Plants that blow-mould plastic parts in left- and right-hand pairs still drill them by hand. They need a robot work cell with a fixture frame: a six-axis arm that drills 4 mm holes in two fixtures standing in the cell together, carts on which the fixtures roll in and out, an air panel and an operator box.

A pair of fixtures goes in and comes out together, several times a week, handled by one person without tools. The parts have visible faces, so nothing may trail from the drilling tool across them. The arm is to be built as part of the cell, so that one maker answers for all of it. The plant supplies the fence and the control cabinet, which stand apart. The hall is dry and heated, with plastic chips about. Fixtures will be made later to suit the carts.

| Target or limit | Value |
|---|---|
| Volume | 12 cells a year |
| Payload at the tool flange | 50 kg |
| Tool flange | ISO 9409-1-100-6-M8 |
| Drilled area, each fixture | 600 mm along the bay, 700 mm across, from straight above |
| Height of the holes | 800 to 1,200 mm above the floor |
| Joint speed | first three axes 175°/s, next two 250°/s, last 355°/s |
| Holes before the tool needs attention | 2,000 |
| Fixture | up to 150 kg |
| Cart returns to its place | within ±0.5 mm along and across the bay |
| Floor space, both carts docked | 4 by 4 m |
| Mass, with both carts | 3,000 kg at most, for the plant's lifting gear |
| Emergency stop | at the operator's place and at each fixture; halts arm, tool and air |
| Supplies | air at 5 bar, 400 V three-phase |
| Cost to build | 150,000 euros |

---

**Where the wrist has to be**

A drill hanging straight down puts the wrist centre well above the hole: 175 mm to the tool flange and 446 mm to the drill's tip, 621 mm in all. For a hole at 800 mm the wrist stands at 1,421 mm. The other governing loads are 50 kg at full stretch, and a cart of about 280 kg with its fixture arriving at 1 m/s.

**Carts in line, arm on a deck**

The fixtures travel in pairs, so the carts can stand one behind the other in a single bay, entered through a portal. The rear cart cannot leave before the front one, which paired changes allow. Side by side, the second 1,020 mm cart would put its far holes 2,520 mm across from the arm, which calls for a much longer arm.

In line, the farthest hole lies 1,155 mm along and 1,500 mm across from the waist axis: 1,893 mm, or 1,743 mm from the shoulder axis, which stands 150 mm out. An upper arm of 870 mm and a forearm of 1,016 mm with a 170 mm offset reach 870 + 1,030 = 1,900 mm.

- Arm on the floor: shoulder at 565 mm, wrist 856 mm above it, √(1,743² + 856²) = 1,942 mm. It falls short.
- Arm on a deck beside the bay: shoulder at 1,919 mm, wrist 498 mm below it, 1,813 mm. It reaches.

The deck wins, and the arm works over the side frame.

**A frame stiff enough to drill from, light enough to lift**

The frame is 2,750 by 1,900 mm, of 150 mm square S235 tube with a 6 mm wall, sawn and welded. The tubes' strength hardly matters: if a single one took the shoulder's whole 7,800 N m peak in bending, its section modulus of 154 cm³ would see 7,800 / 154 = 51 MPa. Stiffness would favour more wall, but about 37 m of tube at 10 mm instead of 6 adds some 620 kg and breaks the 3,000 kg limit. How far the frame gives under the moving arm isn't worked out yet, and has to be before the wall is settled.

Welding pulls the 30 mm deck plate, so the arm stands on a separate sole plate, milled to 24 mm at its seats and screwed on after welding. Four M20 studs hold the waist's torque by friction: 4 × 50 kN × 0.15 × 0.297 m = 8,900 N m, against a 4,900 N m peak.

**Making a rolling cart repeat its place**

Castors and floors are too rough to locate a fixture. Low rails centre the cart to 2 mm a side. Ramps then lift it 6 mm onto four rollers, which set its height. The near two have flanges, and guide a steel strip on the cart. Two toggle clamps press the cart against two shock absorbers of 70 J each; 280 kg at 1 m/s brings 140 J, all that the two can take. As the mass is estimated, stronger absorbers must be chosen. An air cylinder then shoots a 16 mm pin into an upright slot in the cart's leg, which holds it along the bay without fighting the rollers. End switches and a tag reader tell the controller that the right cart is home.

The 1:5 ramps ask for a push of about half the weight × 0.2 = 275 N as the front climbs.

**The shoulder's torque shapes the arm**

Stretched level with 50 kg, the shoulder needs an estimated 2,990 N m of the 3,070 N m that motor and reducer hold. With only 80 N m spare, mass must stay inboard:

- The last two axes' motors sit behind the elbow and drive through the forearm. Moved to the wrist, two motors of 4.45 kg would cost 8.9 × 9.81 × 1.03 m = 90 N m.
- The forearm is cast in aluminium A356. In iron it would be about 10 kg heavier, or 10 × 9.81 × 1.39 m = 136 N m. Its stress under the payload is only some 5 MPa.
- Base, turret, upper arm, elbow case, wrist neck and fork are cast iron, stiff and cheap.

**Six drives from three motor sizes**

| Axis | Motor | Ratio | Rated at joint | Static need with 50 kg |
|---|---|---|---|---|
| Waist | 5 kW | 122 | 1,960 N m | none; turns level |
| Shoulder | 5 kW | 128 | 3,070 N m | about 2,990 N m |
| Elbow | 2.5 kW | 122.5 | 1,170 N m | about 890 N m |
| Roll | 1 kW | 84 | 206 N m | load up to 0.4 m off axis |
| Bend | 1 kW | 86 | 206 N m | load up to 0.4 m from axis |
| Flange | 1 kW | 57 | 127 N m | load up to 0.25 m off axis |

Motors with brakes and cycloidal reducers are bought; a reducer's own bearings serve as the joint's main ones. At the roll joint they see about 730 N m of tilt and are rated for 2,200. Waist, elbow and roll use hollow reducers behind a spur pair, which leaves the middle free for cables or shafts. The shoulder motor lies on its axis and needs no gear pair.

Bend and flange drives run as a splined tube with a shaft inside it, then through bevel and mitre gears. Shims and a spacer set those meshes.

**Nothing trailing from the tool**

A cable or hose across three wrist axes would sweep the parts. The drill head is therefore a bought 36 V cordless unit, and no cable crosses the wrist. Its stop goes by safety radio: two contactors at the battery open when the link drops.

Motor cables pass through the waist and along the elbow axis. At the waist, 180° of twist over 430 mm is about 420°/m, so the harness is a wearing part, and a twisting test must set when it is changed. Hoses and signal cables of the stations are tied under the frame.

**Making twelve a year at the price**

- Frame and carts: sawn tube and cut plate, drilled in jigs. The roller holes are drilled after welding, so that distortion does not reach the carts.
- Castings: sand moulds with draft, then milled and bored where other parts sit or run.
- Three motor covers: PA12 printed from powder, since 12 sets cannot carry a mould.
- Gears: 16MnCr5, hobbed and case hardened, with seats ground but flanks left. Grinding flanks would cost more than it brings: 0.25 mm of backlash at the waist gear is 0.25 / 109 / 35 × 2,050 = 0.13 mm at the wrist.
- Operator box: bent DC01 sheet. Air panel: 3 mm aluminium.

**Building and reaching it again**

The frame is welded, painted and levelled on jack screws; rollers, clamps and stops follow. The arm goes up joint by joint from the sole plate. The wrist is built on the bench and joins the forearm before that unit meets the elbow. Each motor follows its joint; harness, covers and tool come last. The shoulder lid is in halves, so that it opens round the harness. The encoders' backup cell comes out on a small lid with the arm still plugged in. The larger reducers have grease nipples and relief valves.

**Check against the brief**

- Volume: met; no process here needs a larger lot.
- Payload 50 kg: to be tested. The shoulder's margin is 3% on estimated masses, so at full stretch the load must sit close to the flange. The arm's links must be weighed and the sum redone; if it passes 3,070 N m, the castings must be lightened.
- Tool flange: met, with six M8 on a 100 mm circle, a 63 mm pilot and an 8 mm dowel hole.
- Drilled area and hole heights: met on distance, 1,813 of 1,900 mm at the worst corner. Paths past frame, fixtures and cart handles are to be tested.
- Joint speeds: met by gearing. The shoulder motor comes nearest its limit, at 3,733 of its 4,000 rpm; the wrist's motors turn at most about 3,600 of 5,000. Acceleration under load is to be tested.
- 2,000 holes: to be tested; about 2,500 are estimated on a charge.
- Fixture of 150 kg, one person, no tools: the clamps need no tools. Both carts have an upright handle with its bar 975 mm up, as the crossbar alone, 750 mm up, would make one person stoop to push 275 N. The push up the ramps is to be tested. When docked, each cart's handle stands 195 mm from that cart's nearest holes and 1,016 mm high, the front one in the portal and the rear one in the bay. At low holes the drill head dips below that height, so beside either handle its flat side, 45 mm from the drill, must face it; that leaves 195 - 45 = 150 mm.
- Cart's return along the bay: to be tested. The pin's own clearance is ±0.05 mm, and the ram's play adds to it; away from the pin, the two stops must keep the cart square.
- Cart's return across the bay: to be tested. The strip's 8 mm tongue runs in an 8.1 mm roller groove, so it can shift (8.1 - 8) / 2 = 0.05 mm each way; a 10.1 mm groove, to suit the strip's full 10 mm, would let it shift ±1.05 mm. The rollers' own play adds to it, and the return must be measured before release.
- Floor space: met, about 3.3 by 3.2 m of the 4 by 4 m.
- Mass: about 2,500 kg by estimate; to be weighed.
- Emergency stops: wired as asked, with latching red 40 mm mushroom heads at both fixtures and at the operator's place, since an emergency stop should take the palm and a flat 26 mm button would not. The one on the box has four break contacts, two of them for the drill's safety radio. Stopping times are to be tested.
- Supplies: met; the servo drives take 400 V three-phase, and the air panel works at 5 bar.
- Plastic chips: the arm's ball bearings are sealed; those of the flanged rollers aren't specified so yet, and must be. Whether chips on the ramps or in the roller grooves shift a cart isn't shown; docking must be tried with chips strewn, and brushes added if it strays.
- Cost: not costed. Sawn tube, printed covers, unground flanks and bought drives serve it, but the whole parts list has still to be priced against the 150,000 euros.

Other weak spots: joint ranges are limited by the controller alone, without hard stops, and the upper arm has thick bosses on thin walls that need careful feeding in the mould. Since a control fault could swing the arm through the fence into someone, waist, shoulder and elbow must get hard stops before release, which halt 50 kg at full speed. This need is missed. The energy of arm and load at each of the three axes has to be worked out, then the buffers that take it and the lugs on the castings that carry them. The waist turns a full 360°, which a single fixed stop can't allow, so it needs a stop that is dragged along, or a smaller range. The far holes need nearly the whole reach, so the plant's fence must stand beyond what the stops leave of it, drill included. The model doesn't have the hard stops yet.

design.py (build123d, millimetres) builds the pieces and their assembly, and ends with product, the parts list, where each made piece names the folder of its shop programs. Its other words: bodies: what moves as one, the first standing still; joins: how the copies of a body hold; joints: a tree, each at 0 in the pose drawn; after: joints that move first; lifts_off: kept on by its weight, or free to be pulled out; loose: taken away before the rest moves; stops: copies that meet at the end of a range; loops: pins that close a linkage; couples: gears, screws, belts and cables; order: each copy with the way it comes from, and how far; show: about six seconds of the product at work; comes_out: pulls right out; along: threaded on before the wire is fixed; yearly: how many are made in a year; spec: the ratings, loads, sizes and flows of such a product; drives: what moves each axis; tools: tool points with their payload; harnesses: wires and cables with their ends, holds and runs, cut to length; tolerances: datums, sizes and fits that matter, by piece. Part 1 of 6:

FILE: design.py
"""Robot work cell: a welded fixture frame with portal, two fixture carts, air panel, operator box and a six-axis 50 kg arm with a drill head."""

import functools
import math
from bisect import bisect
from contextlib import contextmanager
from itertools import accumulate
from types import SimpleNamespace as Sizes

from build123d import *


PX, PY, PZ = Vector(1, 0, 0), Vector(0, 1, 0), Vector(0, 0, 1)
HERE, FLIP = Location(), Rot(180, 0, 0)


def up(axis, level):
    return axis * Pos(0, 0, level)


def down(axis, level):
    return axis * Pos(0, 0, level) * FLIP


def aim(origin, out, across=None):
    """A place whose z points along out, and whose x points across."""
    return Plane(origin, x_dir=across or (PY if abs(Vector(out).X) > 0.9 else PX), z_dir=out).location


def lay(start, heading, side):
    """The place of a length of stock: its x runs along heading, its y toward side."""
    return Plane(start, x_dir=heading, z_dir=Vector(heading).cross(side)).location


def ring(place, circle, count, start=0, leave=()):
    """Places on a bolt circle."""
    return [place * Rot(0, 0, start + 360 * k / count) * Pos(circle / 2, 0, 0) for k in range(count) if k not in leave]


def sideways(radius, level, angle=90):
    """A place on a drum's side, looking out of it."""
    return Rot(0, 0, angle) * aim((radius, 0, level), PX)


def spots(place, points):
    return [place * Pos(*point) for point in points]


def corners(width, height, x=0, y=0):
    return [(x + i * width / 2, y + j * height / 2) for i, j in ((-1, -1), (1, -1), (1, 1), (-1, 1))]


def raised(places, height):
    return [place * Pos(0, 0, height) for place in places]


def polar(radius, angle):
    return radius * math.cos(math.radians(angle)), radius * math.sin(math.radians(angle))


def length_of(section, length, start=0, end=0):
    """A sawn length, measured on its axis, with the mitres of its ends."""
    return Sizes(section=section, length=length, start=start, end=end)


def bolts(places, size, length, grip):
    """A screw pattern. The places lie on the tapped face and look out of it; grip is what lies under the head."""
    return Sizes(places=places, size=size, length=length, grip=grip)


def dowels(places, size, length, stand):
    """A pattern of dowel pins. The places look out of the face that they are pressed into, and stand is how far they stand out of it."""
    return bolts(places, size, length, stand)


def teeth(module, count, start, end, angle=20, backlash=None):
    """Backlash is what one gear's teeth are thinned by."""
    return Sizes(module=module, count=count, start=start, end=end, angle=angle, backlash=backlash or round(QUENCH_BACKLASH * module, 3),
                 pitch=module * count / 2, tip=module * (count + 2) / 2)


# ---------------------------------------------------------------- Standards
PITCH = {3: 0.5, 4: 0.7, 5: 0.8, 6: 1, 8: 1.25, 10: 1.5, 12: 1.75, 16: 2, 20: 2.5, 24: 3}
CLEARANCE = {3: 3.4, 4: 4.5, 5: 5.5, 6: 6.6, 8: 9, 10: 11, 12: 13.5, 16: 17.5, 20: 22, 24: 26}  # ISO 273 medium
COUNTERBORE = {4: 8, 5: 9.5, 6: 11, 8: 15, 10: 18, 12: 20, 20: 44}
CAP_HEAD = {3: (5.5, 2.5), 4: (7, 3), 5: (8.5, 4), 6: (10, 5), 8: (13, 6), 10: (16, 8), 12: (18, 10)}  # ISO 4762: head, key
BUTTON_HEAD = {3: (5.7, 1.65, 2), 4: (7.6, 2.2, 2.5), 5: (9.5, 2.75, 3), 6: (10.5, 3.3, 4), 8: (14, 4.4, 5), 10: (17.5, 5.5, 6)}  # ISO 7380
NUT = {20: (30, 18), 24: (36, 21.5)}  # ISO 4032: flats, height
BEARINGS = {"6900": (10, 22, 6), "6200": (10, 30, 9), "6802": (15, 24, 5), "6804": (20, 32, 7), "6907": (35, 55, 10), "6808": (40, 52, 7), "6712": (60, 75, 7)}
KEYS = {14: (5, 2, 2.3), 24: (8, 3, 3.3), 35: (10, 3, 3.3)}  # DIN 6885: width, key above the shaft, keyway in the hub
GROOVE = Sizes(width=2.7, depth=1.5)  # for 2 mm O-ring cord: squeezed 25%, filled 78%
LEAD_IN, RING_LEAD = 0.5, (0.9, 2.5)  # the chamfer of a seat; ISO 3601-2 cone of a bore that an O-ring slides into
REAMING = Sizes(stock=0.2, run_out=2)
DOWEL_SLOT = Sizes(play=0.02, room=0.5)  # F8 across; along it the dowel has this room each way
POSITION = Sizes(dowel=0.02, spigot=0.03)  # the zones for reamed dowel holes and milled spigots that go in at once
RUNNING = 0.05  # play of a running fit
TIGHT, SLIDING = 0.003, 0.005  # on the radius: a bearing's inner ring sits on k5, its outer ring slides in H6
QUENCH_BACKLASH = 0.05  # modules a gear, 0.1 a mesh: room for what the quench moves, as the flanks can't be ground after it
DRAFT = math.tan(math.radians(1.5))
GATE_FLAT = 0.6  # milled where a casting was poured
YEARLY = 12

# ---------------------------------------------------------------- Frame
TUBE = 150
MAIN = Sizes(w=TUBE, h=TUBE, wall=6, r=10)
GUIDE = Sizes(w=75, h=75, wall=6, r=8)
LIGHT = Sizes(w=50, h=50, wall=4, r=5)
STOUT = Sizes(w=50, h=50, wall=6, r=7)
FRAME_LENGTH, FRAME_WIDTH = 2750, 1900
UNDERSIDE, SIDE_TOP, PORTAL_TOP = 95, 1295, 2545
HALF = TUBE / 2
LOW_Z, MIDDLE_Z, TOP_Z, HEAD_Z = UNDERSIDE + HALF, 745, SIDE_TOP - HALF, PORTAL_TOP - HALF
SECOND_BEAM_Z, REAR_BEAM_Z = 2050, 660
BAY_Y, REAR_X = FRAME_WIDTH / 2, FRAME_LENGTH - HALF
SILL = UNDERSIDE + TUBE
POST_X = (960, 2010)
POCKET = Sizes(w=260, h=100, wall=8, r=10)
POCKET_X = (POST_X[0] - HALF - POCKET.w / 2, POST_X[1] + HALF + POCKET.w / 2)
DECK = Sizes(length=1200, width=800, thick=30)
DECK_X, DECK_LEG_Y = sum(POST_X) / 2, FRAME_WIDTH - TUBE + DECK.width - HALF
AT_DECK = Pos(DECK_X, FRAME_WIDTH - TUBE + DECK.width / 2, SIDE_TOP)
SOLE_STOCK, SOLE_THICK, SOLE_SEAT, BASE_PADS = 25, 24, 92, 5
SOLE_BOLTS = bolts(spots(HERE, corners(490, 240) + corners(300, 440)), 12, 30, 12)  # under the arm's foot
PORTAL_POST = length_of(MAIN, HEAD_Z - UNDERSIDE, 0, 45)
HEAD_BEAM = length_of(MAIN, FRAME_WIDTH - TUBE, -45, 45)
CROSS_BEAM = length_of(MAIN, FRAME_WIDTH - 2 * TUBE)
TOP_RAIL = length_of(MAIN, REAR_X - TUBE, 0, 45)
MIDDLE_RAIL = length_of(MAIN, FRAME_LENGTH - 2 * TUBE)
BOTTOM_RAIL = length_of(MAIN, FRAME_LENGTH - TUBE)
REAR_POST = length_of(MAIN, TOP_Z - SILL, 0, 45)
LOWER_POST = length_of(MAIN, MIDDLE_Z - HALF - SILL)
UPPER_POST = length_of(MAIN, TOP_Z - MIDDLE_Z - TUBE)
FORK_POCKET = length_of(POCKET, TUBE)
POCKET_BOX = length_of(Sizes(w=POCKET.w, h=TUBE, wall=6, r=10), LOWER_POST.length - POCKET.h)
DECK_LEG = length_of(MAIN, SIDE_TOP - UNDERSIDE)
DECK_ARM = length_of(MAIN, DECK.width - 2 * TUBE)
DECK_BEAM = length_of(MAIN, DECK.length - 2 * TUBE)
RAIL_CAP = Sizes(side=144, thick=6)
EYE_PAD = Sizes(length=155, width=146, thick=40, x=(243, 2513))
EYE = Sizes(thread=20, shank=30, collar=40, outside=72, inside=40, height=71)  # DIN 580 M20
FOOT = Sizes(width=190, height=130, reach=105, thick=15, x=(95, 1480, 2655), deck_y=2205)
FOOT_GUSSET = [(0, 0), (80, 0), (80, 20), (20, 110), (0, 110)]
GUSSET_THICK = 20
JACK = Sizes(size=24, length=160, head=(22, 28), foot=4, points=[(-60, 60), (60, 60)])  # DIN 479
FLOOR_PAD = Sizes(length=270, width=100, thick=25, anchors=[(-112, 0), (112, 0)], anchor=18)

# ---------------------------------------------------------------- Cart stations
STATION_X, STATION_LENGTH = (250, 1605), 810
# A cart climbs onto four rollers, which set its height; the near two are flanged and set it sideways. Two toggle clamps press it
# against two buffered stops, whose switches tell that it is home, and an air cylinder then shoots a pin into an upright slot in its leg.
# A station's four roller holes are drilled from one jig when the frame is welded, and the lift is more than a levelled floor strays.
GUIDE_Z, GUIDE_REACH, LIFT = 750, 246, 6
GUIDE_STUB = length_of(GUIDE, GUIDE_REACH - GUIDE.w / 2, 0, 45)
GUIDE_RAIL = length_of(GUIDE, STATION_LENGTH - GUIDE.w, -45, 45)
ROLLER = Sizes(d=50, width=18, stand=22, stud=12, thread=20, x=(45, 690), offset=6, key=(8, 6))
TRACK_ROLLER = Sizes(tread=36, flange=48, width=24, stand=2, play=0.1, flare=2.5)
ROLLER_PAD = Sizes(side=40, thick=12)
TOGGLE = Sizes(inset=185, foot=(56, 60), holes=(36, 40), thick=4, pad=6, pivot=60, handle=225, arm=170, arm_at=105, tip=35, rubber=(20, 12), squeeze=0.8, swing=90, grip_x=30)
TOGGLE_LEVER = [(-13, 48), (13, 48), (26, 93), (185, 93), (185, 117), (44, 117), (40, 150), (20, 150), (-4, 125), (-13, 90)]
TOGGLE_LINK = [(8, 100), (26, 134)]
LOW_RAIL_Y, BACK_RAIL_Y, LOW_RAIL_Z, LOW_RAIL_X = 401, 275, 215, (235, 2500)  # set to 2 mm from the rub strips
FLARE = Sizes(angle=25, length=160)  # it has centred a cart before this reaches the first guide rail
LOW_RAIL = length_of(LIGHT, LOW_RAIL_X[1] - LOW_RAIL_X[0])
LEAD_RAIL = length_of(LIGHT, FLARE.length, -FLARE.angle, (90 - FLARE.angle) / 2)
FLARE_START = LOW_RAIL_Y + LIGHT.w / 2 * (1 - 1 / math.cos(math.radians(FLARE.angle)))
FLARE_END = (LOW_RAIL_X[0] - polar(FLARE.length, FLARE.angle)[0], FLARE_START - polar(FLARE.length, FLARE.angle)[1])
RAIL_SETTING = 10  # each low rail can be set so far outward before its stub meets the portal
LEAD_STUB = length_of(LIGHT, FLARE_END[1] - TUBE - RAIL_SETTING, 0, (90 - FLARE.angle) / 2)
HOLDER = Sizes(x=(522, 1345, 2447), width=80, thick=25, bar=15, start=12, pad=126, slot=(110, 11), size=10, screws=(45, 105))
HOLDER_DROP = SILL + HOLDER.thick - LOW_RAIL_Z - LIGHT.h / 2
STOP_POST, STOP_POST_AT, REAR_STOP_AT = length_of(STOUT, 135), (1160, 105), (410, 700)
STOP_ARM = length_of(STOUT, 295)  # it meets the front cart's tabs; the rear cart has none, and passes
REAR_STOP_ARM = length_of(STOUT, 60)  # it meets the rear cart's legs
BUFFER = Sizes(thread=25, pitch=1.5, reach=100, tail=70, sleeve=(32, 55), inset=30, nut=(32, 8))
BUFFER_LEAD = aim((0, -BUFFER.sleeve[0] / 2 - 8, BUFFER.reach - 35), -PY)
LOCK = Sizes(x=(340, 1655), y=91, width=120, height=224, thick=15, pad=12, foot=(140, 105), foot_y=-22, unit_x=-20, holes=(52, 24), spare_z=49)
LOCK_SHIM = 6  # chosen from 4 to 8, to bring the pin to the middle of its slot
LOCK_Z = (SILL + MIDDLE_Z - HALF) / 2
LOCK.unit_z = LOCK_Z - SILL - LOCK.pad - LOCK_SHIM
SHOT_BOLT = Sizes(ram=24, stroke=100, tail=22, piston=(40, 10), body=(84, 70), barrel=(60, 50), guide=195, head=(36, 50, 10))
SHOT_AXIS = aim((LOCK.unit_x, 0, LOCK.unit_z), PY)
SHOT_FACE = up(HERE, SHOT_BOLT.guide + SHOT_BOLT.head[2])
SHOT_PORTS = [aim((x, SHOT_BOLT.body[0] / 2, 55), PY) for x in (-20, 0, 20)]  # air out, air home and the switches' lead
LOCK_ARM = Sizes(reach=80, thick=12, outline=[(-98, -16), (-18, -25), (18, -25), (18, 25), (-18, 25), (-98, 16)])
LOCK_ARM_BOLTS = bolts(spots(HERE, [(0, -18), (0, 18)]), 8, 20, LOCK_ARM.thick)
# Shot, the pin's collar stays 28 mm off the cart's leg, and the arm 32: ISO 13854 asks 25 for a finger.
LOCK_PIN = Sizes(d=16, play=0.1, length=65, nose=(4, 12), collar=(19, 4), thread=10, at=Pos(-LOCK_ARM.reach, 0, LOCK_ARM.thick))
LOCK_BUSH = Sizes(d=25, play=0.02, head=(46, 4), slot=(20, 25), relief=21)  # the slot leaves the pin 2 mm up and down
LOCK_BUSH_BOLTS = bolts(ring(up(HERE, LIGHT.h), 36, 2), 4, 8, LOCK_BUSH.head[1])  # they keep the slot upright
LOCK_FOOT_BOLTS = bolts(spots(up(HERE, -LOCK_SHIM), corners(110, 28, 0, -44)), 8, 30, LOCK_SHIM + LOCK.thick)
LOCK_UNIT_BOLTS = bolts(spots(down(HERE, LOCK.thick / 2), corners(*LOCK.holes)), 8, 25, LOCK.thick)
LOCK_SPARE_BOLTS = bolts(spots(up(HERE, LOCK.thick), corners(*LOCK.holes, LOCK.unit_x, LOCK.spare_z)), 8, 12, 0)  # they keep the spare holes clean
LOCK_PLATE_SEAT = aim((0, LOCK.thick / 2, 0), -PY)
TAG = Sizes(x=(387, 1696), z=983, thick=10, size=(57, 130, 14), offset=-6, lamps=(24, 22), hole=22, chip=(60, 13, 4), chip_x=-265)
TAG_PLATE = [(-49, -193), (49, -193), (49, -78), (116, -78), (116, 77), (49, 77), (49, 193), (-49, 193)]
TAG_PLATE_BOLTS = bolts(spots(HERE, corners(60, 366)), 6, 16, TAG.thick)
TAG_BOLTS = bolts(spots(Pos(TAG.offset, 0, TAG.thick), [(0, -56), (0, 56)]), 5, 16, 7)
STOP_BOX = Sizes(x=(330, 1400), z=1195, side=68, height=53, foot=(100, 3), head=40)  # an emergency stop over each station's near clamp
STOP_BOX_BOLTS = bolts(spots(HERE, [(-42, -22), (42, 22)]), 5, 12, STOP_BOX.foot[1])
STOP_BOX_SOCKET = aim((-STOP_BOX.side / 2 - 10, 0, 20), -PX)
STOP_TIES = Sizes(rail_x=(1130, 780, 430, 260), rail_z=1265, post_x=132, post_z=(1050, 675, 300))  # inside the near top rail and the portal post
TIE_BRIDGE = Sizes(length=60, height=14, slot=(14, 8), thick={"Tie bridge": 8, "Box tie": 4})  # welded on, for a cable tie
HOSE_TIES_X, HOSE_TIES_Y = range(520, 2521, 400), range(230, 1671, 480)  # under the bottom rails and the rear beam

# ---------------------------------------------------------------- Carts
CLAMP_PAD = Sizes(width=80, height=70, thick=6)
CART = Sizes(length=830, width=1020, low=215, top=750)
CART.x = (-585, STATION_X[1] - TOGGLE.pad - TOGGLE.tip + CLAMP_PAD.thick + CART.length / 2)
CART_X, CART_Y = (CART.length - LIGHT.w) / 2, (CART.width - LIGHT.w) / 2
CART_DECK, CART_BELLY = CART.top + LIGHT.h / 2, CART.low - LIGHT.h / 2
CART_SIDE = length_of(LIGHT, 2 * CART_X, -45, 45)
CART_SILL = length_of(STOUT, CART_SIDE.length, -45, 45)  # its wall takes the rub strip's screws
CART_END = length_of(LIGHT, 2 * CART_Y, -45, 45)
CART_LEG = length_of(LIGHT, CART.top - CART.low - LIGHT.h)
LOCK_BUSH_SEAT = Pos(LOCK_Z - LIFT - CART.low - LIGHT.h / 2, 0, LIGHT.h / 2)
CART_CROSS, CART_CROSS_X, BUMPER_Z = length_of(LIGHT, CART.width - 2 * LIGHT.w), (-14, 191), 345
BRACE_ANGLE = 37
CART_BRACE = length_of(LIGHT, CART_LEG.length / math.sin(math.radians(BRACE_ANGLE)), BRACE_ANGLE - 90, BRACE_ANGLE - 90)
CART_STUB = length_of(LIGHT, 80)
HANDLE = Sizes(y=230, x=-CART.length / 2 - CART_STUB.length - LIGHT.w / 2, z=975, top=1006)
HANDLE_POST = length_of(LIGHT, HANDLE.top - CART_DECK)
HANDLE_ARM = length_of(LIGHT, CART_STUB.length + LIGHT.w / 2, 0, 45)
HANDLE_CROSS = length_of(LIGHT, 2 * HANDLE.y, -45, 45)
HANDLE_BAR = length_of(Sizes(d=28, wall=3), 2 * HANDLE.y - LIGHT.w)
HANDLE_GUSSET = [(0, 0), (125, 0), (125, 10), (10, 150), (0, 150)]
POST_CAP = Sizes(side=46, thick=4)
RUNNER = Sizes(width=90, thick=15, y=490)
RAMP = Sizes(length=60, rise=12, taper=3, width=24)  # the ends of the far runner and the track strip, which lead onto the rollers
RUNNER_SCREWS_X = range(-350, 351, 100)
RUNNER_BOLTS = bolts([Pos(x, 33, RUNNER.thick) for x in RUNNER_SCREWS_X], 6, 8, 0)  # for the clips of a fixture's cables; blind, as the rollers run beneath
# A fixture stands on both runners, on a round and a relieved dowel and four screws. Their holes lie over the side tubes, and are open downward
FIXTURE = Sizes(screws_x=(-250, 250), screw=10, dowel_x=-150, dowel=12, relief=16)
FIXTURE_PAD = Sizes(length=470, width=130, thick=6, x=190, y=250)
CART_TAB = Sizes(length=105, height=50, thick=10)
WIDE_WASHER = Sizes(bore=6.4, outside=18, thick=1.6)  # ISO 7093 M6
RUB_STRIP = Sizes(height=50, thick=12, recess=WIDE_WASHER.outside + 1)
RUB_BOLTS = bolts(spots(HERE, [(x, 0) for x in range(-390, 391, 195)]), 6, 16, 8)
RUB_WASHERS = raised(RUB_BOLTS.places, RUB_BOLTS.grip - WIDE_WASHER.thick)
TRACK = Sizes(height=34, thick=10, tongue=8, cap=(14, 6))
TRACK_BOLTS = bolts(spots(HERE, [(x, 0) for x in RUNNER_SCREWS_X]), 6, 16, 6)
CASTOR = Sizes(wheel=150, width=42, trail=40, plate=(85, 100), thick=5, x=372, y=462, pad=12)
CASTOR_BOLTS = bolts(spots(aim((0, 0, CART_BELLY - CASTOR.pad), -PZ), corners(60, 80)), 8, 16, CASTOR.thick)
JUNCTION = Sizes(size=(215, 270, 108), y=-105, z=665, ear=3, plate=(215, 330), thick=6, stubs=(-180, -30))
JUNCTION_BOLTS = bolts(spots(HERE, corners(170, 300)), 6, 10, JUNCTION.ear)

# ---------------------------------------------------------------- Air panel
PANEL = Sizes(width=680, height=1280, thick=3, back=12, z=550, swing=35, rim=70, start=55)
PANEL_BRACKET = Sizes(thick=12, height=70, radius=15, neck=50, wing=120, x=14, z=(PANEL.z + 35, PANEL.z + PANEL.height - 35))
AT_BRACKET = aim((PANEL_BRACKET.x + PANEL_BRACKET.thick, FRAME_WIDTH, 0), -PX)
WING = Pos(PANEL_BRACKET.neck, 0, PANEL_BRACKET.thick + PANEL_BRACKET.radius) * Rot(0, -PANEL.swing, 0) * Pos(0, 0, -PANEL_BRACKET.radius)
AT_PANEL = Pos(0, 0, PANEL.z) * AT_BRACKET * WING * Pos(PANEL.start + PANEL.width, 0, PANEL.back) * Rot(0, 0, 180)
PANEL_HOLES = [(479, 1200, 50), (523, 1000, 36), (523, 772, 36), (523, 546, 36), (523, 320, 36), (178, 1037, 36), (182, 792, 8), (288, 792, 8), (182, 476, 8), (288, 476, 8)]
PANEL_HOLES += [(301, 215, 40), (385, 237, 5), (385, 172, 5), (517, 172, 5)]
PANEL_WINDOW, PANEL_SLOT = (182, 165, 152, 150), (335, 215, 64, 32)
PANEL_BOLTS = bolts(spots(Pos(PANEL.width / 2, PANEL.height / 2), [(i * (PANEL.width / 2 - 27), j * (PANEL.height / 2 - 30)) for i in (-1, 1) for j in (-1, 0, 1)]), 6, 12, PANEL.thick)
AIR = Sizes(stand=45, line_x=566, top=1135, valves=(885, 660, 435), end=250, service_x=360, valve_x=479, lockout=(178, 1128), inlet=(250, 655), outlet_x=521, elbow_x=274, port=30, thread=(16.66, 1.337, 9))  # G3/8 ports
COIL_X, COIL_Y, COIL_HOLE = AIR.valve_x - 150, 18, 16
DUMP_VALVE = Sizes(x=120, width=56, back=20)
PORT_FLANGE, AIR_PIPE = Sizes(side=50, thick=12), 30
VALVE = Sizes(regulator=52, exhaust_x=-48, screws=[(-88, 36), (-88, 56)], coils=32)
COIL_SOCKETS = [down(Pos(COIL_X, y + COIL_Y), PANEL.thick + AIR.stand - VALVE.coils / 2) for y in AIR.valves]
DUMP_SOCKET = down(Pos(AIR.service_x + DUMP_VALVE.x, AIR.top), PANEL.thick + DUMP_VALVE.back)
HOSE, WORK_PORTS = Sizes(d=6, socket=14), [aim((x, 0, 24), -PZ) for x in (-92, -68)]  # in the valves' backs
GROMMET_POINTS = [(at.position.X, at.position.Y) for at in (*COIL_SOCKETS, DUMP_SOCKET)] + [(AIR.valve_x + port.position.X, y) for y in AIR.valves for port in WORK_PORTS]
PANEL_HOLES += [(*at, COIL_HOLE) for at in GROMMET_POINTS]  # behind the valves
LOCKOUT = Sizes(rise=60, length=122)
BULKHEAD = Sizes(stem=24, pitch=1.5, length=20, flats=30, nut=6, points=[AIR.inlet, (AIR.outlet_x, AIR.end)])
PANEL_HOLES += [(*at, BULKHEAD.stem + 0.5) for at in BULKHEAD.points]
CLIP = Sizes(foot=13, thick=1.5, width=6, bore=4.8, height=5)
CLIP_SEATS = [[down(Pos(COIL_X + 135 - 15 * k, level), 0) for level in (y - 110, 150)] for k, y in enumerate(AIR.valves)]  # behind the panel
CLIP_SEATS.append([down(Pos(COIL_X + 165, level), 0) for level in (AIR.top - 160, 560, 150)])
AIR_UNITS = [(AIR.service_x, AIR.top), AIR.lockout, *[(AIR.valve_x, y) for y in AIR.valves]]
AIR_UNIT_BOLTS = bolts(spots(aim((0, 0, 0), -PZ), [(0, -15), (0, 15)]), 6, 12, PANEL.thick)

# ---------------------------------------------------------------- Operator box
BOX = Sizes(width=604, height=645, depth=280, thick=2, x=10, z=1115, radius=2)
AT_BOX = aim((BOX.x, -BOX.width / 2, BOX.z + BOX.height / 2), -PX, -PY)
# The door swings on two shoulder screws beside the portal, and two more hold it shut. Its gasket bears on a collar round the opening,
# so that the seam leads only into a gutter. The four lugs are tacked to the rim while they are screwed to the door
DOOR = Sizes(depth=22, seam=3, swing=90, pin_x=291, pin_z=12)
DOOR_INSIDE = DOOR.depth - BOX.thick
SHOULDER_SCREW = Sizes(size=5, thread=7, shoulder=(7, 3), head=(11, 2.7), slot=(1.2, 1.3), hole=7.2, turns=14)  # DIN 923
DOOR_PLAY = (SHOULDER_SCREW.shoulder[1] - BOX.thick) / 2
DOOR_LUG = Sizes(radius=6.5, reach=15, thick=6)
HINGE_PINS, LATCH_PINS = ([aim((x, way * (BOX.height / 2 - BOX.thick - DOOR_PLAY), DOOR.pin_z), PY * way, -PZ) for way in (-1, 1)] for x in (-DOOR.pin_x, DOOR.pin_x))
BOX_RIM = Sizes(thick=3, front=DOOR.pin_z - DOOR_LUG.reach, ear=21)
DOOR_GASKET = Sizes(width=12, thick=5, squeeze=1.5)
COLLAR = Sizes(width=550, height=618, depth=DOOR_INSIDE - DOOR_GASKET.thick + DOOR_GASKET.squeeze - BOX_RIM.front)
STAY = Sizes(width=16, y=-295, door_x=-220, box_x=-200)  # its slot ends the door's swing
STAY_PINS = [aim((STAY.door_x, STAY.y, DOOR_INSIDE - DOOR_LUG.reach), PY, PZ), aim((STAY.box_x, STAY.y, BOX_RIM.front - BOX_RIM.thick - DOOR_LUG.reach), PY, PZ)]
STAY_WAY = STAY_PINS[1].position - STAY_PINS[0].position
BOX_TIES = {"back": Pos(0, -150, BOX.thick - BOX.depth), "hinge": down(Pos(-150, -75), DOOR_INSIDE), "door": down(Pos(60, -75), DOOR_INSIDE)}
STIFFENER = Sizes(length=636, width=110, thick=6, at=aim((BOX.thick - BOX.width / 2, 0, -70), PX))
BOX_BOLTS = bolts(spots(STIFFENER.at * Pos(0, 0, -BOX.thick), corners(480, 70)), 6, 16, BOX.thick + STIFFENER.thick)
WASHER = Sizes(bore=6.4, outside=12, thick=1.6)  # ISO 7089 M6
WASHERS = {"Washer": WASHER, "Cover washer": Sizes(bore=5.3, outside=15, thick=1)}  # ISO 7093 M5
HINGE_WASHER = Sizes(bore=SHOULDER_SCREW.hole, outside=12, thick=DOOR_PLAY)  # the door's weight lies on it
STANDOFF = (4.2, 8)
DOOR_BACK = Pos(0, 0, DOOR.depth - STANDOFF[1]) * Rot(0, 180, 0)
BOARD_THICK = 1.6
BUTTON_BOARD = Sizes(size=(290, 52), x=-33, holes=corners(278, 40) + [(0, -20), (0, 20)])
BUTTON_BOARD.at = DOOR_BACK * Pos(BUTTON_BOARD.x, -274)
BATTERY_BOARD = Sizes(size=(84, 64), holes=corners(74, 54), pegs=[(-23.2, 14), (23.2, 2)])
SCREEN = Sizes(width=468, height=290, y=115, rim=16, depth=45, ear=2, recess=18, glass=2, rebate=4)
SCREEN_SOCKETS = spots(Pos(0, 0, BOX.thick - STANDOFF[1] + SCREEN.depth + 6), [(-190, 0), (-220, 0)])
SCREEN_BOLTS = bolts(spots(DOOR_BACK, corners(SCREEN.width + 56, 220, 0, SCREEN.y)), 3, 6, SCREEN.ear)
BUTTON = Sizes(hole=22.5, depth=38, points=[(x, y) for y in (-121, -204) for x in (-87, -7, 73, 153)])
BUTTON_COLOURS = ["Blue", "Red", "Yellow", "Green", "Yellow", "Green", "Blue", "Stop"]
SIDE_WINDOW = Sizes(width=100, height=90, back=153, y=-195, radius=3, deep=20)
SIDE_SOCKET_SEAT = aim((BOX.width / 2, SIDE_WINDOW.y, -SIDE_WINDOW.back), PX, -PZ)
SENDER = Sizes(size=(60, 90, 32), stem=16, at=down(Pos(150, -120), -BOX.depth))  # on the back of the box
SHELF = Sizes(length=390, width=515, y=-352)
SHELF_SIDE = length_of(LIGHT, SHELF.length - LIGHT.w, -45, 45)
SHELF_END = length_of(LIGHT, SHELF.width - LIGHT.w, -45, 45)

# ---------------------------------------------------------------- Arm: axes and pose
SHOULDER_OUT, SHOULDER_UP, UPPER_ARM, ELBOW_OFFSET, FOREARM, WRIST = 150, 565, 870, 170, 1016, 175
POSE = {"waist": 18, "shoulder": 37, "elbow": 18.5, "roll": 0, "bend": -28, "flange": -24}
LIMITS = {"waist": (-180, 180), "shoulder": (-90, 135), "elbow": (-225, 80), "roll": (-360, 360), "bend": (-125, 125), "flange": (-360, 360)}
ROBOT_Y = 2100
AT_BASE = Pos(DECK_X, ROBOT_Y, SIDE_TOP + DECK.thick + SOLE_THICK + BASE_PADS) * Rot(0, 0, -90)
AT_SOLE = up(AT_BASE, -SOLE_THICK - BASE_PADS)
AT_TURRET = AT_BASE * Rot(0, 0, POSE["waist"])
AT_UPPER = AT_TURRET * Pos(SHOULDER_OUT, 0, SHOULDER_UP) * Rot(0, POSE["shoulder"] - 90, 0)
AT_ELBOW = AT_UPPER * Pos(UPPER_ARM, 0, 0) * Rot(0, POSE["elbow"] + 90, 0)
AT_FOREARM = AT_ELBOW * Pos(0, 0, ELBOW_OFFSET) * Rot(POSE["roll"], 0, 0)
AT_NECK = AT_FOREARM * Pos(FOREARM, 0, 0)
AT_FORK = AT_NECK * Rot(0, POSE["bend"], 0)
AT_TOOL = AT_FORK * Pos(WRIST, 0, 0) * Rot(POSE["flange"], 0, 0)
ON_X, ON_Y = aim((0, 0, 0), PX), aim((0, 0, 0), PY)  # round pieces are drawn about z; these lay them along a link's x or y
SHOULDER_AXIS = Pos(SHOULDER_OUT, 0, SHOULDER_UP) * ON_Y
ELBOW_AXIS = Pos(UPPER_ARM, 0, 0) * ON_Y
ROLL_AXIS = Pos(0, 0, ELBOW_OFFSET) * ON_X

# ---------------------------------------------------------------- Arm: motors, gears and reducers
BIG_MOTOR = Sizes(side=176, plate=18, body=200, cap=(100, 50), pilot=114.3, circle=200, screw=(12, 35), shaft=(35, 54), rotor=90, socket=(23, 182))
ELBOW_MOTOR = Sizes(side=130, plate=13, body=170, cap=(80, 45), pilot=110, circle=145, screw=(8, 25), shaft=(24, 55), rotor=66, socket=(21, 145))
WRIST_MOTOR = Sizes(side=90, plate=10, body=128, cap=(50, 28), pilot=80, circle=100, screw=(6, 20), shaft=(14, 30), rotor=44, socket=None)
MOTOR_PILOT, SOCKET_HEIGHT, REAR_SOCKETS = 5, 3, [(33, -11), (33, 11)]
WAIST_TEETH, WAIST_PINION_TEETH = teeth(2.5, 87, 280, 302), teeth(2.5, 25, 27, 52)
ELBOW_TEETH, ELBOW_PINION_TEETH = teeth(2, 100, 37, 55), teeth(2, 30, 36, 56)
ROLL_TEETH, ROLL_PINION_TEETH = teeth(2, 70, 56, 74), teeth(2, 30, 55, 74)
BEND_TEETH, BEND_PINION_TEETH = teeth(1.5, 56, 35, 46), teeth(1.5, 40, 35, 47)
TWIST_TEETH, TWIST_PINION_TEETH = teeth(1.5, 48, 22, 32), teeth(1.5, 48, 21, 32)
FLANGE_TEETH, SIDE_PINION_TEETH = teeth(1.5, 56, 84, 94), teeth(1.5, 40, 84, 94)
TUBE_SPLINE, SPLINE_PLAY = teeth(1, 26, 0, 832, 25, 0.02), 0.04
WAIST_MESH, ELBOW_MESH, ROLL_MESH, BEND_MESH, TWIST_MESH = -105, 180, 210, 135, 45  # where each pinion stands round its wheel
WAIST_MOTOR_Z, SHOULDER_MOTOR_Y, ELBOW_MOTOR_Y = 330, -25, 0
WAIST_MOTOR_SEAT = Pos(*polar(WAIST_TEETH.pitch + WAIST_PINION_TEETH.pitch, WAIST_MESH), WAIST_MOTOR_Z) * FLIP
SHOULDER_MOTOR_SEAT = up(SHOULDER_AXIS, SHOULDER_MOTOR_Y)
ELBOW_MOTOR_SEAT = ON_Y * Pos(*polar(ELBOW_TEETH.pitch + ELBOW_PINION_TEETH.pitch, ELBOW_MESH), ELBOW_MOTOR_Y)
ROLL_MOTOR_SEAT = ROLL_AXIS * Pos(*polar(ROLL_TEETH.pitch + ROLL_PINION_TEETH.pitch, ROLL_MESH))
BEND_MOTOR_SEAT = ROLL_AXIS * Pos(*polar(BEND_TEETH.pitch + BEND_PINION_TEETH.pitch, BEND_MESH))
TWIST_MOTOR_SEAT = ROLL_AXIS * Pos(*polar(TWIST_TEETH.pitch + TWIST_PINION_TEETH.pitch, TWIST_MESH))
WRIST_MOTOR_SEATS = [(ROLL_MOTOR_SEAT, ROLL_PINION_TEETH), (BEND_MOTOR_SEAT, BEND_PINION_TEETH), (TWIST_MOTOR_SEAT, TWIST_PINION_TEETH)]
SIDE_SHAFT_Y = FLANGE_TEETH.pitch + SIDE_PINION_TEETH.pitch
SIDE_AXIS = Pos(0, SIDE_SHAFT_Y, 0) * ON_X


def motor_bolts(motor, seat):
    return bolts(ring(seat * FLIP, motor.circle, 4, 45), *motor.screw, motor.plate)


# Half sections (radius, level along the axis). A reducer's race is the radius of its main bearing; seal and ring place the O-rings of its case and its carrier.
WAIST_REDUCER = Sizes(case=[(155, 160), (155, 190), (184, 190), (184, 245), (155, 245), (155, 256)], race=140, carrier=(162, 264), bore=50, seal=(155, 180), ring=(231, up(HERE, 264)),
                      shaft=[(37, 170), (49, 170), (49, 268), (59, 268), (59, 280), (45, 280), (45, 288), (37, 288)])
SHOULDER_SOCKET = BIG_MOTOR.shaft[0] / 2 + 0.02  # F7: the motor's keyed shaft slides in by hand, and draws out with the motor
SHOULDER_REDUCER = Sizes(case=[(142, 28), (142, 45), (162.5, 45), (162.5, 70), (142, 70), (142, 90), (132, 90), (132, 140)], race=122, carrier=(18, 143), bore=29, seal=(142, 80), ring=(110, down(HERE, 18)), bridge=(20, 144, 149),
                         shaft=[(SHOULDER_SOCKET, -14), (28, -14), (28, 149), (0, 149), (0, 32), (SHOULDER_SOCKET, 32)])
ELBOW_REDUCER = Sizes(case=[(105, 62), (105, 80), (125, 80), (125, 105), (103, 105), (103, 140)], race=90, carrier=(64, 152), bore=50, seal=(105, 72), ring=(110, up(HERE, 152)),
                      shaft=[(37, 47), (45, 47), (45, 55), (59, 55), (59, 63), (49, 63), (49, 140), (37, 140)])
ROLL_REDUCER = Sizes(case=[(75, 130), (75, 142), (93, 142), (93, 162), (80.5, 162), (80.5, 210)], race=62, carrier=(140, 235), bore=26, seal=(75, 136), ring=(128, up(HERE, 230)), output=(80.5, 212, 230),
                     shaft=[(17, 74), (23, 74), (23, 69), (25.99, 69), (25.99, 74), (41, 74), (41, 86), (25, 86), (25, 220), (17, 220)])
WRIST_REDUCER = Sizes(case=[(51, 3), (51, 10), (56, 10), (56, 22), (68, 22), (68, 40), (56, 40), (56, 50), (51, 50), (51, 61)], race=48, carrier=(0, 62), bore=10, seal=(56, 16, 45), ring=(60, FLIP), bridge=(7, 62.2, 63.7))
BEND_INPUT = [(0, -18), (7.015, -18), (7.015, -1), (9, -1), (9, 63.5), (0, 63.5)]
FLANGE_INPUT = [(0, 6), (9, 6), (9, 64), (7.015, 64), (7.015, 76), (0, 76)]
BEND_REDUCER_SEAT, FLANGE_REDUCER_SEAT = down(ON_Y, -38), down(ON_X, 160)
WAIST_GEAR = [(45, 280), (WAIST_TEETH.tip, 280), (WAIST_TEETH.tip, 302), (45, 302)]
ELBOW_GEAR = [(45, 37), (ELBOW_TEETH.tip, 37), (ELBOW_TEETH.tip, 55), (45, 55)]
# Drive tube and drive shaft are located at the wrist; their bearings at the elbow float in the bores of these two gears.
ROLL_GEAR = [(26 + SLIDING, 56), (ROLL_TEETH.tip, 56), (ROLL_TEETH.tip, 74), (26 + SLIDING, 74)]
BEND_GEAR = [(16 + SLIDING, 35), (BEND_TEETH.tip, 35), (BEND_TEETH.tip, 46), (21.5, 46), (21.5, 57), (20 + TIGHT, 57), (20 + TIGHT, 66), (11.5, 66), (11.5, 43), (16 + SLIDING, 43)]
TWIST_GEAR = [(7.5, 14), (11, 14), (11, 22), (TWIST_TEETH.tip, 22), (TWIST_TEETH.tip, 32), (11.5, 32), (11.5, 35), (10 + TIGHT, 35), (10 + TIGHT, 42), (7.5, 42)]
FLANGE_GEAR = [(7, 84), (FLANGE_TEETH.tip, 84), (FLANGE_TEETH.tip, 94), (14, 94), (14, 96), (7, 96)]
WAIST_PINION = [(17.5, 7), (27, 7), (27, 27), (WAIST_PINION_TEETH.tip, 27), (WAIST_PINION_TEETH.tip, 52), (17.5, 52)]
ELBOW_PINION = [(12, 11), (21, 11), (21, 36), (ELBOW_PINION_TEETH.tip, 36), (ELBOW_PINION_TEETH.tip, 56), (12, 56)]
ROLL_PINION = [(7, 6), (16, 6), (16, 55), (ROLL_PINION_TEETH.tip, 55), (ROLL_PINION_TEETH.tip, 74), (10.5, 74), (10.5, 32), (7, 32)]
BEND_PINION = [(7, 6), (16, 6), (16, 35), (BEND_PINION_TEETH.tip, 35), (BEND_PINION_TEETH.tip, 47), (10.5, 47), (10.5, 32), (7, 32)]
TWIST_PINION = [(7, 6), (16, 6), (16, 21), (TWIST_PINION_TEETH.tip, 21), (TWIST_PINION_TEETH.tip, 32), (7, 32)]
SIDE_PINION = [(5, 72.5), (10, 72.5), (10, 84), (SIDE_PINION_TEETH.tip, 84), (SIDE_PINION_TEETH.tip, 94), (5, 94)]
SET_SCREW_LEVEL, BEND_SET_LEVEL = 16, 51
BEVEL = Sizes(module=2, pinion=22, wheel=33, face=9, backlash=0.06)
TUBE_TURN = 180 - 180 / BEVEL.pinion
MITRE = Sizes(module=1.5, count=20, face=6, back=24, pin=20)
# A shim lies behind each hub of the cross shaft and the side shaft, chosen from 0.3 to 0.8 after a trial pinning: it sets the mesh and the end play.
HUB_SHIM, END_PLAY = Sizes(bore=10.2, outside=13, thick=0.5), 0.1
MITRE_HUB = [(10, 18), (10, MITRE.back - HUB_SHIM.thick), (5, MITRE.back - HUB_SHIM.thick), (5, 13)]
SHAFT_MITRE_HUB, SHAFT_MITRE_PIN = [(11, 19), (11, 34), (7.5, 34), (7.5, 19), (0, 19), (0, 13)], 28
BEVEL_HUB = Sizes(d=32, bore=24, start=36.5, end=54, press=0.03, screw=41)
BEVEL_PINION = [(17, BEVEL_HUB.start), ((BEVEL_HUB.d + BEVEL_HUB.press) / 2, BEVEL_HUB.start), ((BEVEL_HUB.d + BEVEL_HUB.press) / 2, BEVEL_HUB.end), (BEVEL_HUB.bore / 2 + 0.015, BEVEL_HUB.end), (BEVEL_HUB.bore / 2 + 0.015, 28)]
SUPPORT_RING = Sizes(bore=22, outside=31.9, thick=2)  # DIN 988
QUILL_COLLAR, QUILL_FLOOR = 45, BEVEL_HUB.end + SUPPORT_RING.thick
QUILL_FRONT, QUILL_REAR = (BEARINGS[number][0] / 2 + 0.007 for number in ("6808", "6907"))  # m5 on a hollow shaft
BEVEL_QUILL = [(BEVEL_HUB.d / 2, 37), (21.5, 37), (21.5, QUILL_COLLAR), (QUILL_FRONT, QUILL_COLLAR), (QUILL_FRONT, 53), (19.5, 54), (19.5, 156), (QUILL_REAR, 156), (QUILL_REAR, 178),
               (11.5, 178), (11.5, 125), (14.5, 122), (14.5, QUILL_FLOOR), (BEVEL_HUB.d / 2, QUILL_FLOOR)]
BEVEL_SET_LEVEL = 172
BEVEL_WHEEL = [(28, 28), (13, 28), (13, 37), (7, 37), (7, 20)]
CROSS_PIN, SIDE_PIN_X = 3, 78.5
CROSS_PIN_FREE = 3.12  # ISO 8748, before it is driven in
JOURNAL = 5 + TIGHT
CROSS_SHAFT = Sizes(profile=[(0, 14), (JOURNAL, 14), (JOURNAL, SIDE_SHAFT_Y - 14), (0, SIDE_SHAFT_Y - 14)], pins=(MITRE.pin, SIDE_SHAFT_Y - MITRE.pin))
SIDE_SHAFT = Sizes(profile=[(0, 14), (JOURNAL, 14), (JOURNAL, 94), (0, 94)], pins=(MITRE.pin, SIDE_PIN_X))
DRIVE_TUBE, DRIVE_TUBE_X = length_of(Sizes(d=28, wall=5.5), TUBE_SPLINE.end), 44
AT_QUILL, AT_TUBE = aim((0, 0, 0), -PX, -PY) * Rot(0, 0, 180 / BEVEL.pinion), up(ON_X, DRIVE_TUBE_X - FOREARM) * Rot(0, 0, TUBE_TURN)
TUBE_SET_HOLE = Sizes(d=4.1, at=AT_TUBE.inverse() * AT_QUILL * sideways(TUBE_SPLINE.tip, BEVEL_SET_LEVEL))  # the quill's rear set screw stands in it
DRIVE_SHAFT, DRIVE_SHAFT_X = Sizes(length=983, tail=29, seat=947), 14
# Diameter, from, to: h6 in its gear, so that it slides through its bushes; f7 where it runs in them; k5 in its bearing
DRIVE_SHAFT.lands = [(14.995, 0, DRIVE_SHAFT.tail), (14.97, DRIVE_SHAFT.tail, DRIVE_SHAFT.seat), (15 + 2 * TIGHT, DRIVE_SHAFT.seat, DRIVE_SHAFT.length)]
# ISO 2795 15 x 19 x 20: pressed to a shoulder in a seat that is reamed H7, its bore closes to H7. The way to the seat is drilled wider.
STEADY_RING = Sizes(bore=15.01, seat=19, press=0.04, length=20, depth=120, way=19.5)
TUBE_MOUTHS = [FLIP, up(HERE, DRIVE_TUBE.length)]
MITRE_SPACER = [(7.53, -49), (8.8, -49), (8.8, -34), (7.53, -34)]
PINION_SHIM = Sizes(bore=48, outside=51.8, thick=0.5)
DRIVE_SHAFT_PINS = (18, FOREARM - SHAFT_MITRE_PIN)

# Screw patterns of the arm, each in the frame of the link that it is named with
# The cap screws are grade 12.9; by friction each circle at a reducer holds more than its peak torque, and three times the rated one.
# Those of the aluminium forearm stand on steel rings and are drawn to 8 kN: 80 MPa under a ring, and 760 N m of friction at the neck.
# All screws of the cell are set with thread locker, which also seals those that end in a gear room.
# The side cover and the bend carrier have no room for an O-ring, and are laid in flange sealant.
BASE_STUDS, BASE_PINS = spots(HERE, corners(420, 420)), bolts(spots(HERE, corners(240, 460)), 8, 0, 22)
BASE_DOWELS = dowels(spots(up(HERE, SOLE_STOCK - SOLE_THICK - BASE_PADS), [(70, -232), (-70, 232)]), 10, 30, 14)
WAIST_CASE_BOLTS = bolts(ring(up(HERE, 190), 340, 12, 15), 12, 60, 42)
WAIST_CARRIER_BOLTS = bolts(ring(up(HERE, 264), 252, 12, leave=(0, 7, 8, 9)), 12, 65, 47)
WAIST_GEAR_BOLTS = bolts(ring(up(HERE, 280), 106, 6), 6, 25, 15)
SHOULDER_CARRIER_BOLTS = bolts(ring(down(SHOULDER_AXIS, 18), 170, 16, 180 / 16), 12, 45, 30)
SHOULDER_CASE_BOLTS = bolts(ring(down(ON_Y, 70), 304, 12, 15), 12, 45, 25)
ELBOW_CASE_BOLTS = bolts(ring(up(ON_Y, 80), 232, 12, leave=(6,)), 10, 40, 25)
ELBOW_CARRIER_BOLTS = bolts(ring(up(ELBOW_AXIS, 152), 136, 8, 22.5), 12, 40, 20)
ELBOW_GEAR_BOLTS = bolts(ring(down(HERE, 55), 106, 6), 6, 18, 11)
ROLL_CASE_BOLTS = bolts(ring(up(ROLL_AXIS, 142), 173, 10, 18), 6, 25, 13.5)
ROOT_WASHER = Sizes(bore=134, outside=158, thick=2, circle=146, count=16)  # in two halves
NECK_WASHER = Sizes(bore=94, outside=118, thick=2, circle=106, count=12)  # in two halves
ROLL_CARRIER_BOLTS = bolts(ring(up(ON_X, 230), ROOT_WASHER.circle, ROOT_WASHER.count, leave=[4]), 6, 55, 44)  # the dowel stands behind the pad, where no driver reaches
ROLL_DOWEL = dowels(ring(up(ON_X, 230), ROOT_WASHER.circle, 1, 90), 6, 16, 8)
ROLL_GEAR_BOLTS = bolts(ring(down(HERE, 74), 70, 4), 5, 20, 12)
NECK_BOLTS = bolts(ring(down(ON_X, -161), NECK_WASHER.circle, NECK_WASHER.count, 180 / NECK_WASHER.count), 6, 30, 19)
NECK_DOWEL = dowels(ring(down(ON_X, -161), NECK_WASHER.circle, 1, 180), 6, 16, 8)
WRIST_CARRIER_BOLTS = bolts(ring(HERE, 82, 12, 15, leave=(5, 6)), 6, 65, 55.5)  # in the reducer's frame
BEND_CASE_BOLTS = bolts(ring(up(BEND_REDUCER_SEAT, 22), 124, 8, 22.5), 5, 35, 26.5)
FLANGE_CASE_BOLTS = bolts(ring(down(FLANGE_REDUCER_SEAT, 40), 124, 8, 22.5), 5, 30, 22)
TOOL_FLANGE_BOLTS = bolts(ring(FLIP, 78, 6), 6, 16, 7.5)  # in the reducer's frame
FLANGE_DOWEL = dowels(ring(FLIP, 78, 1, 90), 6, 16, 8)  # in the reducer's frame
CARTRIDGE_BOLTS = bolts(ring(up(ON_Y, 28), 49, 4, 45), 4, 30, 22)
SIDE_COVER_BOLTS = bolts(spots(up(ON_Y, 88), [(x, way * z) for x, z in ((-31, 31), (55, 32), (106, 34)) for way in (-1, 1)]), 4, 12, 5)
SIDE_COVER_DOWELS = dowels(spots(up(ON_Y, 88), [(28, 37), (70, -39)]), 4, 12, 5)

TOOL_BOLTS = bolts(ring(ON_X, 100, 6, 30), 8, 30, 19)  # ISO 9409-1-100-6-M8
TOOL_DOWEL, DOWEL = ON_X * Pos(50, 0, 0), Sizes(d=8, depth=10)
CABLE_TUBE_BOLTS = bolts(ring(HERE, 88, 3, 60), 5, 12, 4)
ELBOW_TUBE_SEAT = up(ELBOW_AXIS, ELBOW_REDUCER.carrier[1] + ELBOW_CARRIER_BOLTS.grip)
SHOULDER_LID_BOLTS = bolts(ring(up(ON_Y, 252), 244, 6, 30), 6, 12, 3)
ELBOW_LID_BOLTS = bolts(ring(up(ELBOW_AXIS, 252), 188, 6, 30), 6, 12, 3)

# ---------------------------------------------------------------- Arm: castings and covers
ELBOW_WALL = (60, 85)
BASE_FOOT = [(-275, -218), (-245, -248), (245, -248), (275, -218), (275, 218), (245, 248), (-245, 248), (-275, 218)]
BASE = Sizes(foot=22, pad=(72, 44), size=20, spot=40, top=190, floor=150, tail=-440, tail_width=264, tail_height=150, window=(216, 104), window_z=76, stud=170, rib_top=135, drain=37)
BASE_HOLES = bolts(raised(BASE_STUDS, -BASE_PADS), BASE.size, BASE.stud, BASE.spot + BASE_PADS)
BASE_RIB = [(190, -4), (238, -3), (238, 3), (190, 4)]
BASE_DRUM = [(0, 15), (228, 15), (219, 45), (212, 138), (202, 150), (188, 153), (186, 190), (0, 190)]
BASE_ROOM = [(0, 0), (206, 0), (198, 118), (184, 134), (0, 134)]
CONNECTOR_PLATE = Sizes(width=250, height=138, thick=6, sockets=(-80, 80), cut=(36, 86))
BATTERY_LID = Sizes(size=(112, 98), thick=3, window=(90, 70))
BATTERY_LID_BOLTS = bolts(spots(HERE, corners(100, 86)), 4, 8, BATTERY_LID.thick)
PLATE_SEAT = aim((BASE.tail, 0, BASE.window_z), -PX, -PY)
PLATE_BOLTS = bolts(spots(PLATE_SEAT, corners(234, 110)), 5, 12, CONNECTOR_PLATE.thick)
SOCKET_BOLTS = bolts(spots(HERE, corners(32, 103)), 4, 8, 4)  # size 16B bulkhead housing
BREATHER_SEAT = Pos(-412, 0, BASE.tail_height)
EARTH = Sizes(size=6, length=12, lug=1.5, boss=((BASE.tail + 50, BASE.tail + 75), (78, 110), (100, 130)))
SOCKET_EARTH, BASE_EARTH, DECK_EARTH = (bolts([place], EARTH.size, EARTH.length, EARTH.lug) for place in (
    aim((EARTH.boss[0][0], 92, 114), -PX), Pos(-260, 153, BASE.foot), Pos(-400, 153, -SOLE_THICK - BASE_PADS)))
CABLE_TUBE = [(32.5, -5), (35, -5), (35, 0), (50, 0), (50, 4), (35, 4), (35, 164.5), (33, 170), (31.5, 170), (29, 164), (29, 3)]  # flared inside, DIN 3760 cone outside
LIP_SEAL = (70, 85, 8)  # DIN 3760
TUBE_BORE = LIP_SEAL[0] + 0.15
TABLE = [(0, 256), (225, 256), (225, 274), (214, 278), (204, 304), (186, 321), (0, 321)]
TURRET = Sizes(underside=260, chamber=(228, 306), disc=185, back=22, pinion=(74, 272), recess=176.6)
TURRET_GATE_FLAT = 2.6
PEDESTAL = [(52, 300), (196, 290), (300, 457), (150, 565), (24, 432), (52, 390)]
TURRET_RIB = [(-175, 300), (150, 300), (140, 322), (22, 368), (0, 470), (-25, 466), (-165, 325)]
TURRET_RIB_X = (132, 166)
DISC_PAD = Sizes(angle=64, half=7.5, height=4)
MOTOR_PAD = Sizes(x=(-135, 58), reach=226, low=276)
DISC_PLUGS = bolts(spots(aim((0, SHOULDER_MOTOR_Y, 0), -PY), [(110, 720), (215, 712)]), 12, 12, 0)  # they close the holes for lifting eyes
CUP = Sizes(radius=138, floor=153, wall=8, feed=46)  # the upper arm's closed cup over the shoulder reducer
CUP_PLUGS = bolts(spots(up(ON_Y, CUP.floor + CUP.wall), [(-20, -88), (-20, 88)]), 6, 10, 0)  # they close the holes by which the casting is held
# Grease goes in on one side of each reducer and leaves by a relief valve on the other; the wrist is packed for life
GREASE = Sizes(size=6, thread=8, socket=16)
NIPPLES = {"waist": Pos(-30, 85, 317), "shoulder": aim((-180, 100, 0), -PX), "elbow": aim((0, 50, -125), -PZ), "roll": aim((101, 91, ELBOW_OFFSET), PY)}
VENTS = {"waist": sideways(188, 159, 120), "shoulder": sideways(162.5, 54, 180), "elbow": sideways(103, 130), "roll": sideways(80.5, 200, 0)}
# With an axis at zero, the two pins of a setting gauge drop into a reamed hole in each of its links
ZERO = Sizes(d=4, depth=8, above=3, roll=11)
ZERO_HOLES = {"Base": [sideways(187, 176)], "Turret": [sideways(TABLE[1][0] - TURRET_GATE_FLAT, 266), SHOULDER_AXIS * sideways(TURRET.disc, 11, 160)],
              "Upper arm": [ON_Y * sideways(185, 42, 250), ELBOW_AXIS * sideways(114, 166)], "Elbow case": [ON_Y * sideways(128, 40, 0), ROLL_AXIS * sideways(93, 130, ZERO.roll)],
              "Forearm": [ON_X * sideways(80.5, 250, ZERO.roll)], "Wrist neck": [ON_Y * sideways(54, 22)],
              "Wrist fork": [ON_Y * sideways(50, 65), ON_X * sideways(78, 116, 300)], "Tool flange": [sideways(62.5, 167.5, 300)]}

# Seats of the harness's clamps: the bundle runs along a seat's x
SPACER = Sizes(lengths={"Long spacer": 150, "Spacer": 50, "Short spacer": 25}, flats=10, stud=10)
CLAMP = Sizes(width=15, band=2, reach=10, trunk=28, branch=21)
CLAMP_BOLT = bolts([HERE], 6, 10, CLAMP.band)
CABLE_SHELF = Sizes(length=165, width=60, thick=6, z=38)
BASE_CLAMP = Pos(BASE.tail + 150, -CLAMP.trunk / 2 - CLAMP.reach, CABLE_SHELF.z)
PLATE_EARTH = bolts([Pos(BASE.tail + 60, 14, CABLE_SHELF.z)], EARTH.size, EARTH.length, EARTH.lug)
TURRET_POSTS = [Pos(-102, CLAMP.trunk / 2 + CLAMP.reach, 335) * Rot(0, 0, 180), Pos(-95, 140, 315) * Rot(0, 0, 65)]
HUB_POST = ELBOW_TUBE_SEAT * Pos(-70, 0, 0) * Rot(0, 0, -17)
ELBOW_POST = aim((ELBOW_WALL[0] + 6, -150, -20), -PX, -PY)
GROMMET = Sizes(hole=64, rim=80, inside=6, outside=10)
WAIST_GROMMET = Sizes(hole=LIP_SEAL[0] + 2, press=1.6, seat=WAIST_MOTOR_Z + 8, depth=14, rim=82, skin=2)
BASE_GASKET = Sizes(bore=420, outside=444, thick=6)  # it closes the gap under the base, and is squeezed by a third
SHOULDER_COVER = Sizes(side=[(-198, 345), (215, 345), (266, 500), (256, 668), (-111, 668), (-204, 560), (-208, 432)],
                       plan=[(-215, -26), (-215, -300), (185, -300), (264, -212), (272, -26)],
                       facet=[(-111, -300, 668), (23, -45, 668), (-198, -45, 597)], wall=4, edge=14, rib=[(-85, 655), (-48, 655), (-135, 520), (-172, 520)], rib_high=6,
                       flange=[(30, 640), (250, 640), (250, 490), (296, 490), (296, 620), (262, 684), (30, 684)], flange_thick=8, floor=[(-175, -280), (200, -280), (246, -228), (246, -10), (-175, -10)],
                       opening=[(-175, 330), (246, 330), (246, 658), (54, 658), (54, 585), (-130, 585), (-175, 540)])
SHOULDER_COVER_BOLTS = bolts(spots(aim((0, SHOULDER_MOTOR_Y, 0), -PY), [(50, 676), (145, 676), (240, 676), (280, 605), (282, 515)]), 6, 20, SHOULDER_COVER.flange_thick)
ARM_ROWS = [(60, 74, 234, -136, 138, 4, 0), (150, 64, 240, -120, 128, 5, 0), (230, 68, 243, -98, 112, 7, 0), (310, 88, 245, -86, 98, 8, 0), (440, 118, 246, -79, 98, 8, 0),
            (560, 132, 246, -75, 100, 8, 0), (700, 152, 246, -73, 100, 8, 0), (770, 157, 245, -76, 96, 6, 0), (860, 158, 244, -84, 88, 5, 0)]
ARM_WALL, ARM_OUTSIDE, LID_THICK = 9, 252, 3
SHOULDER_HUB = [(0, 26), (185, 26), (185, 58), (179, 100), (154, 232), (146, 247), (134, 252), (0, 252)]
CUP_ROOM = [(0, 20), (167, 20), (167, 67), (CUP.radius, 67), (CUP.radius, CUP.floor - 6), (CUP.radius - 6, CUP.floor), (0, CUP.floor)]
CUP_BACK = [(0, CUP.floor + CUP.wall), (CUP.radius - 2, CUP.floor + CUP.wall), (CUP.radius + CUP.wall, CUP.floor - 2), (CUP.radius + CUP.wall + 1, 112)]
SHOULDER_ROOM = [*CUP_BACK, (165, 112), (144, 222), (130, 234), (108, 234), (108, 260), (0, 260)]
ELBOW_HUB = [(0, 148), (106, 148), (114, 158), (112, 240), (104, 252), (0, 252)]
ELBOW_ROOM = [(0, 140), (32, 140), (32, 175), (92, 175), (100, 183), (100, 226), (92, 234), (83, 234), (83, 260), (0, 260)]
ELBOW_SPOT, LID_RIM = 156, ARM_OUTSIDE - SHOULDER_ROOM[-3][1]
ARM_LUG, ARM_LUG_HEIGHT = [(150, 78), (318, 96), (318, 132), (150, 140)], 114
ARM_PAD, ARM_PAD_HEIGHT = corners(44, 30, 275, 87), 105  # it runs on to the mould's parting
LIDS = Sizes(shoulder=262, elbow=204, seam=0.4)
ELBOW = Sizes(plate=17, drum=129, face=80, chamber=30, wall=ELBOW_WALL, nose=(186, 142), gear_room=(94, 12), roll_room=52, spot=124, pinion=(72, 59))
MOTOR_PLATE = [(-279, 56), (-244, -56), (-184, -94), (0, -76), (0, 112), (-206, 114)]
MOTOR_BOSS = [(-200, -50), (-180, -70), (-60, -70), (-60, 70), (-180, 70), (-200, 50)]
MOTOR_BOSS_TOP = ELBOW.pinion[1] + 9
GEAR_BLOCK = [(-140, 72), (12, 66), (78, 104), (78, 132), (106, 134), (106, 268), (12, 271), (-98, 268), (-106, 236), (-107, 205), (-140, 178)]
FRONT_WALL = [(-166, -104), (12, -110), (60, -60), (78, 104), (116, 134), (116, 280), (12, 286), (-114, 282), (-168, 216), (-180, 50)]
NOSE_BOSS = [(78, 225), (124, 225), (122, 262), (78, 266)]
REAR_COVER = Sizes(near=[(-279, 56), (-244, -56), (-184, -94), (70, -70), (70, 150), (-160, 150)],
                   far=[(-209, 118), (70, 118), (70, 280), (-140, 276), (-195, 235)], half=112, wall=4, edge=8, end=59,
                   window=[(-256, 50), (-230, -42), (-180, -74), (70, -65), (70, 235), (-8, 226), (-135, 165), (-168, 135), (-200, 98)])
SIDE_BULGE = Sizes(side=[(-279, 56), (-244, -56), (-184, -94), (50, -72), (44, 28), (-122, 116), (-206, 114)], reach=262,
                   shoulder=[(-205, 20), (-100, -60), (70, -100), (70, 284), (-120, 182), (-205, 118)],
                   end=[(-100, -102), (-164, -102), (-177, 50), (-166, 214), (-100, 294)], wall=4, edge=12, ribs=[(-50, 50, 78), (-70, 40, 128)], rib_reach=182)
REAR_COVER_BOLTS = bolts([aim((40, 106, z), PY) for z in (160, 250)], 5, 16, 6)
BULGE_BOLTS = bolts(spots(aim((0, -REAR_COVER.half, 0), -PY), [(-265, 52), (-181, -82), (-80, -74), (-202, 102)]), 5, 16, 6)
COLUMN_BOLTS = bolts([aim((p.position.X, ELBOW_MOTOR_Y, p.position.Z), PY) for p in BULGE_BOLTS.places if p.position.X < -ELBOW.drum], 5, 25, ELBOW.plate)
FOREARM_SHELL = [(0, 230), (80.5, 230), (80.5, 274), (66, 279), (65, 290), (59, 720), (47, 765), (46, 832), (60, 836), (60, 855), (0, 855)]
FOREARM_ROOM = [(0, 220), (52, 220), (56, 290), (51, 716), (39, 762), (37, 820), (24, 836), (24, 865), (0, 865)]
FOREARM_SEATS = [(133, 274, 284), (93, 836, 826)]  # the flanges' backs, faced for the screw heads
FOREARM_BOSSES, FOREARM_BOSS = ((355, 76), (712, 71)), 30
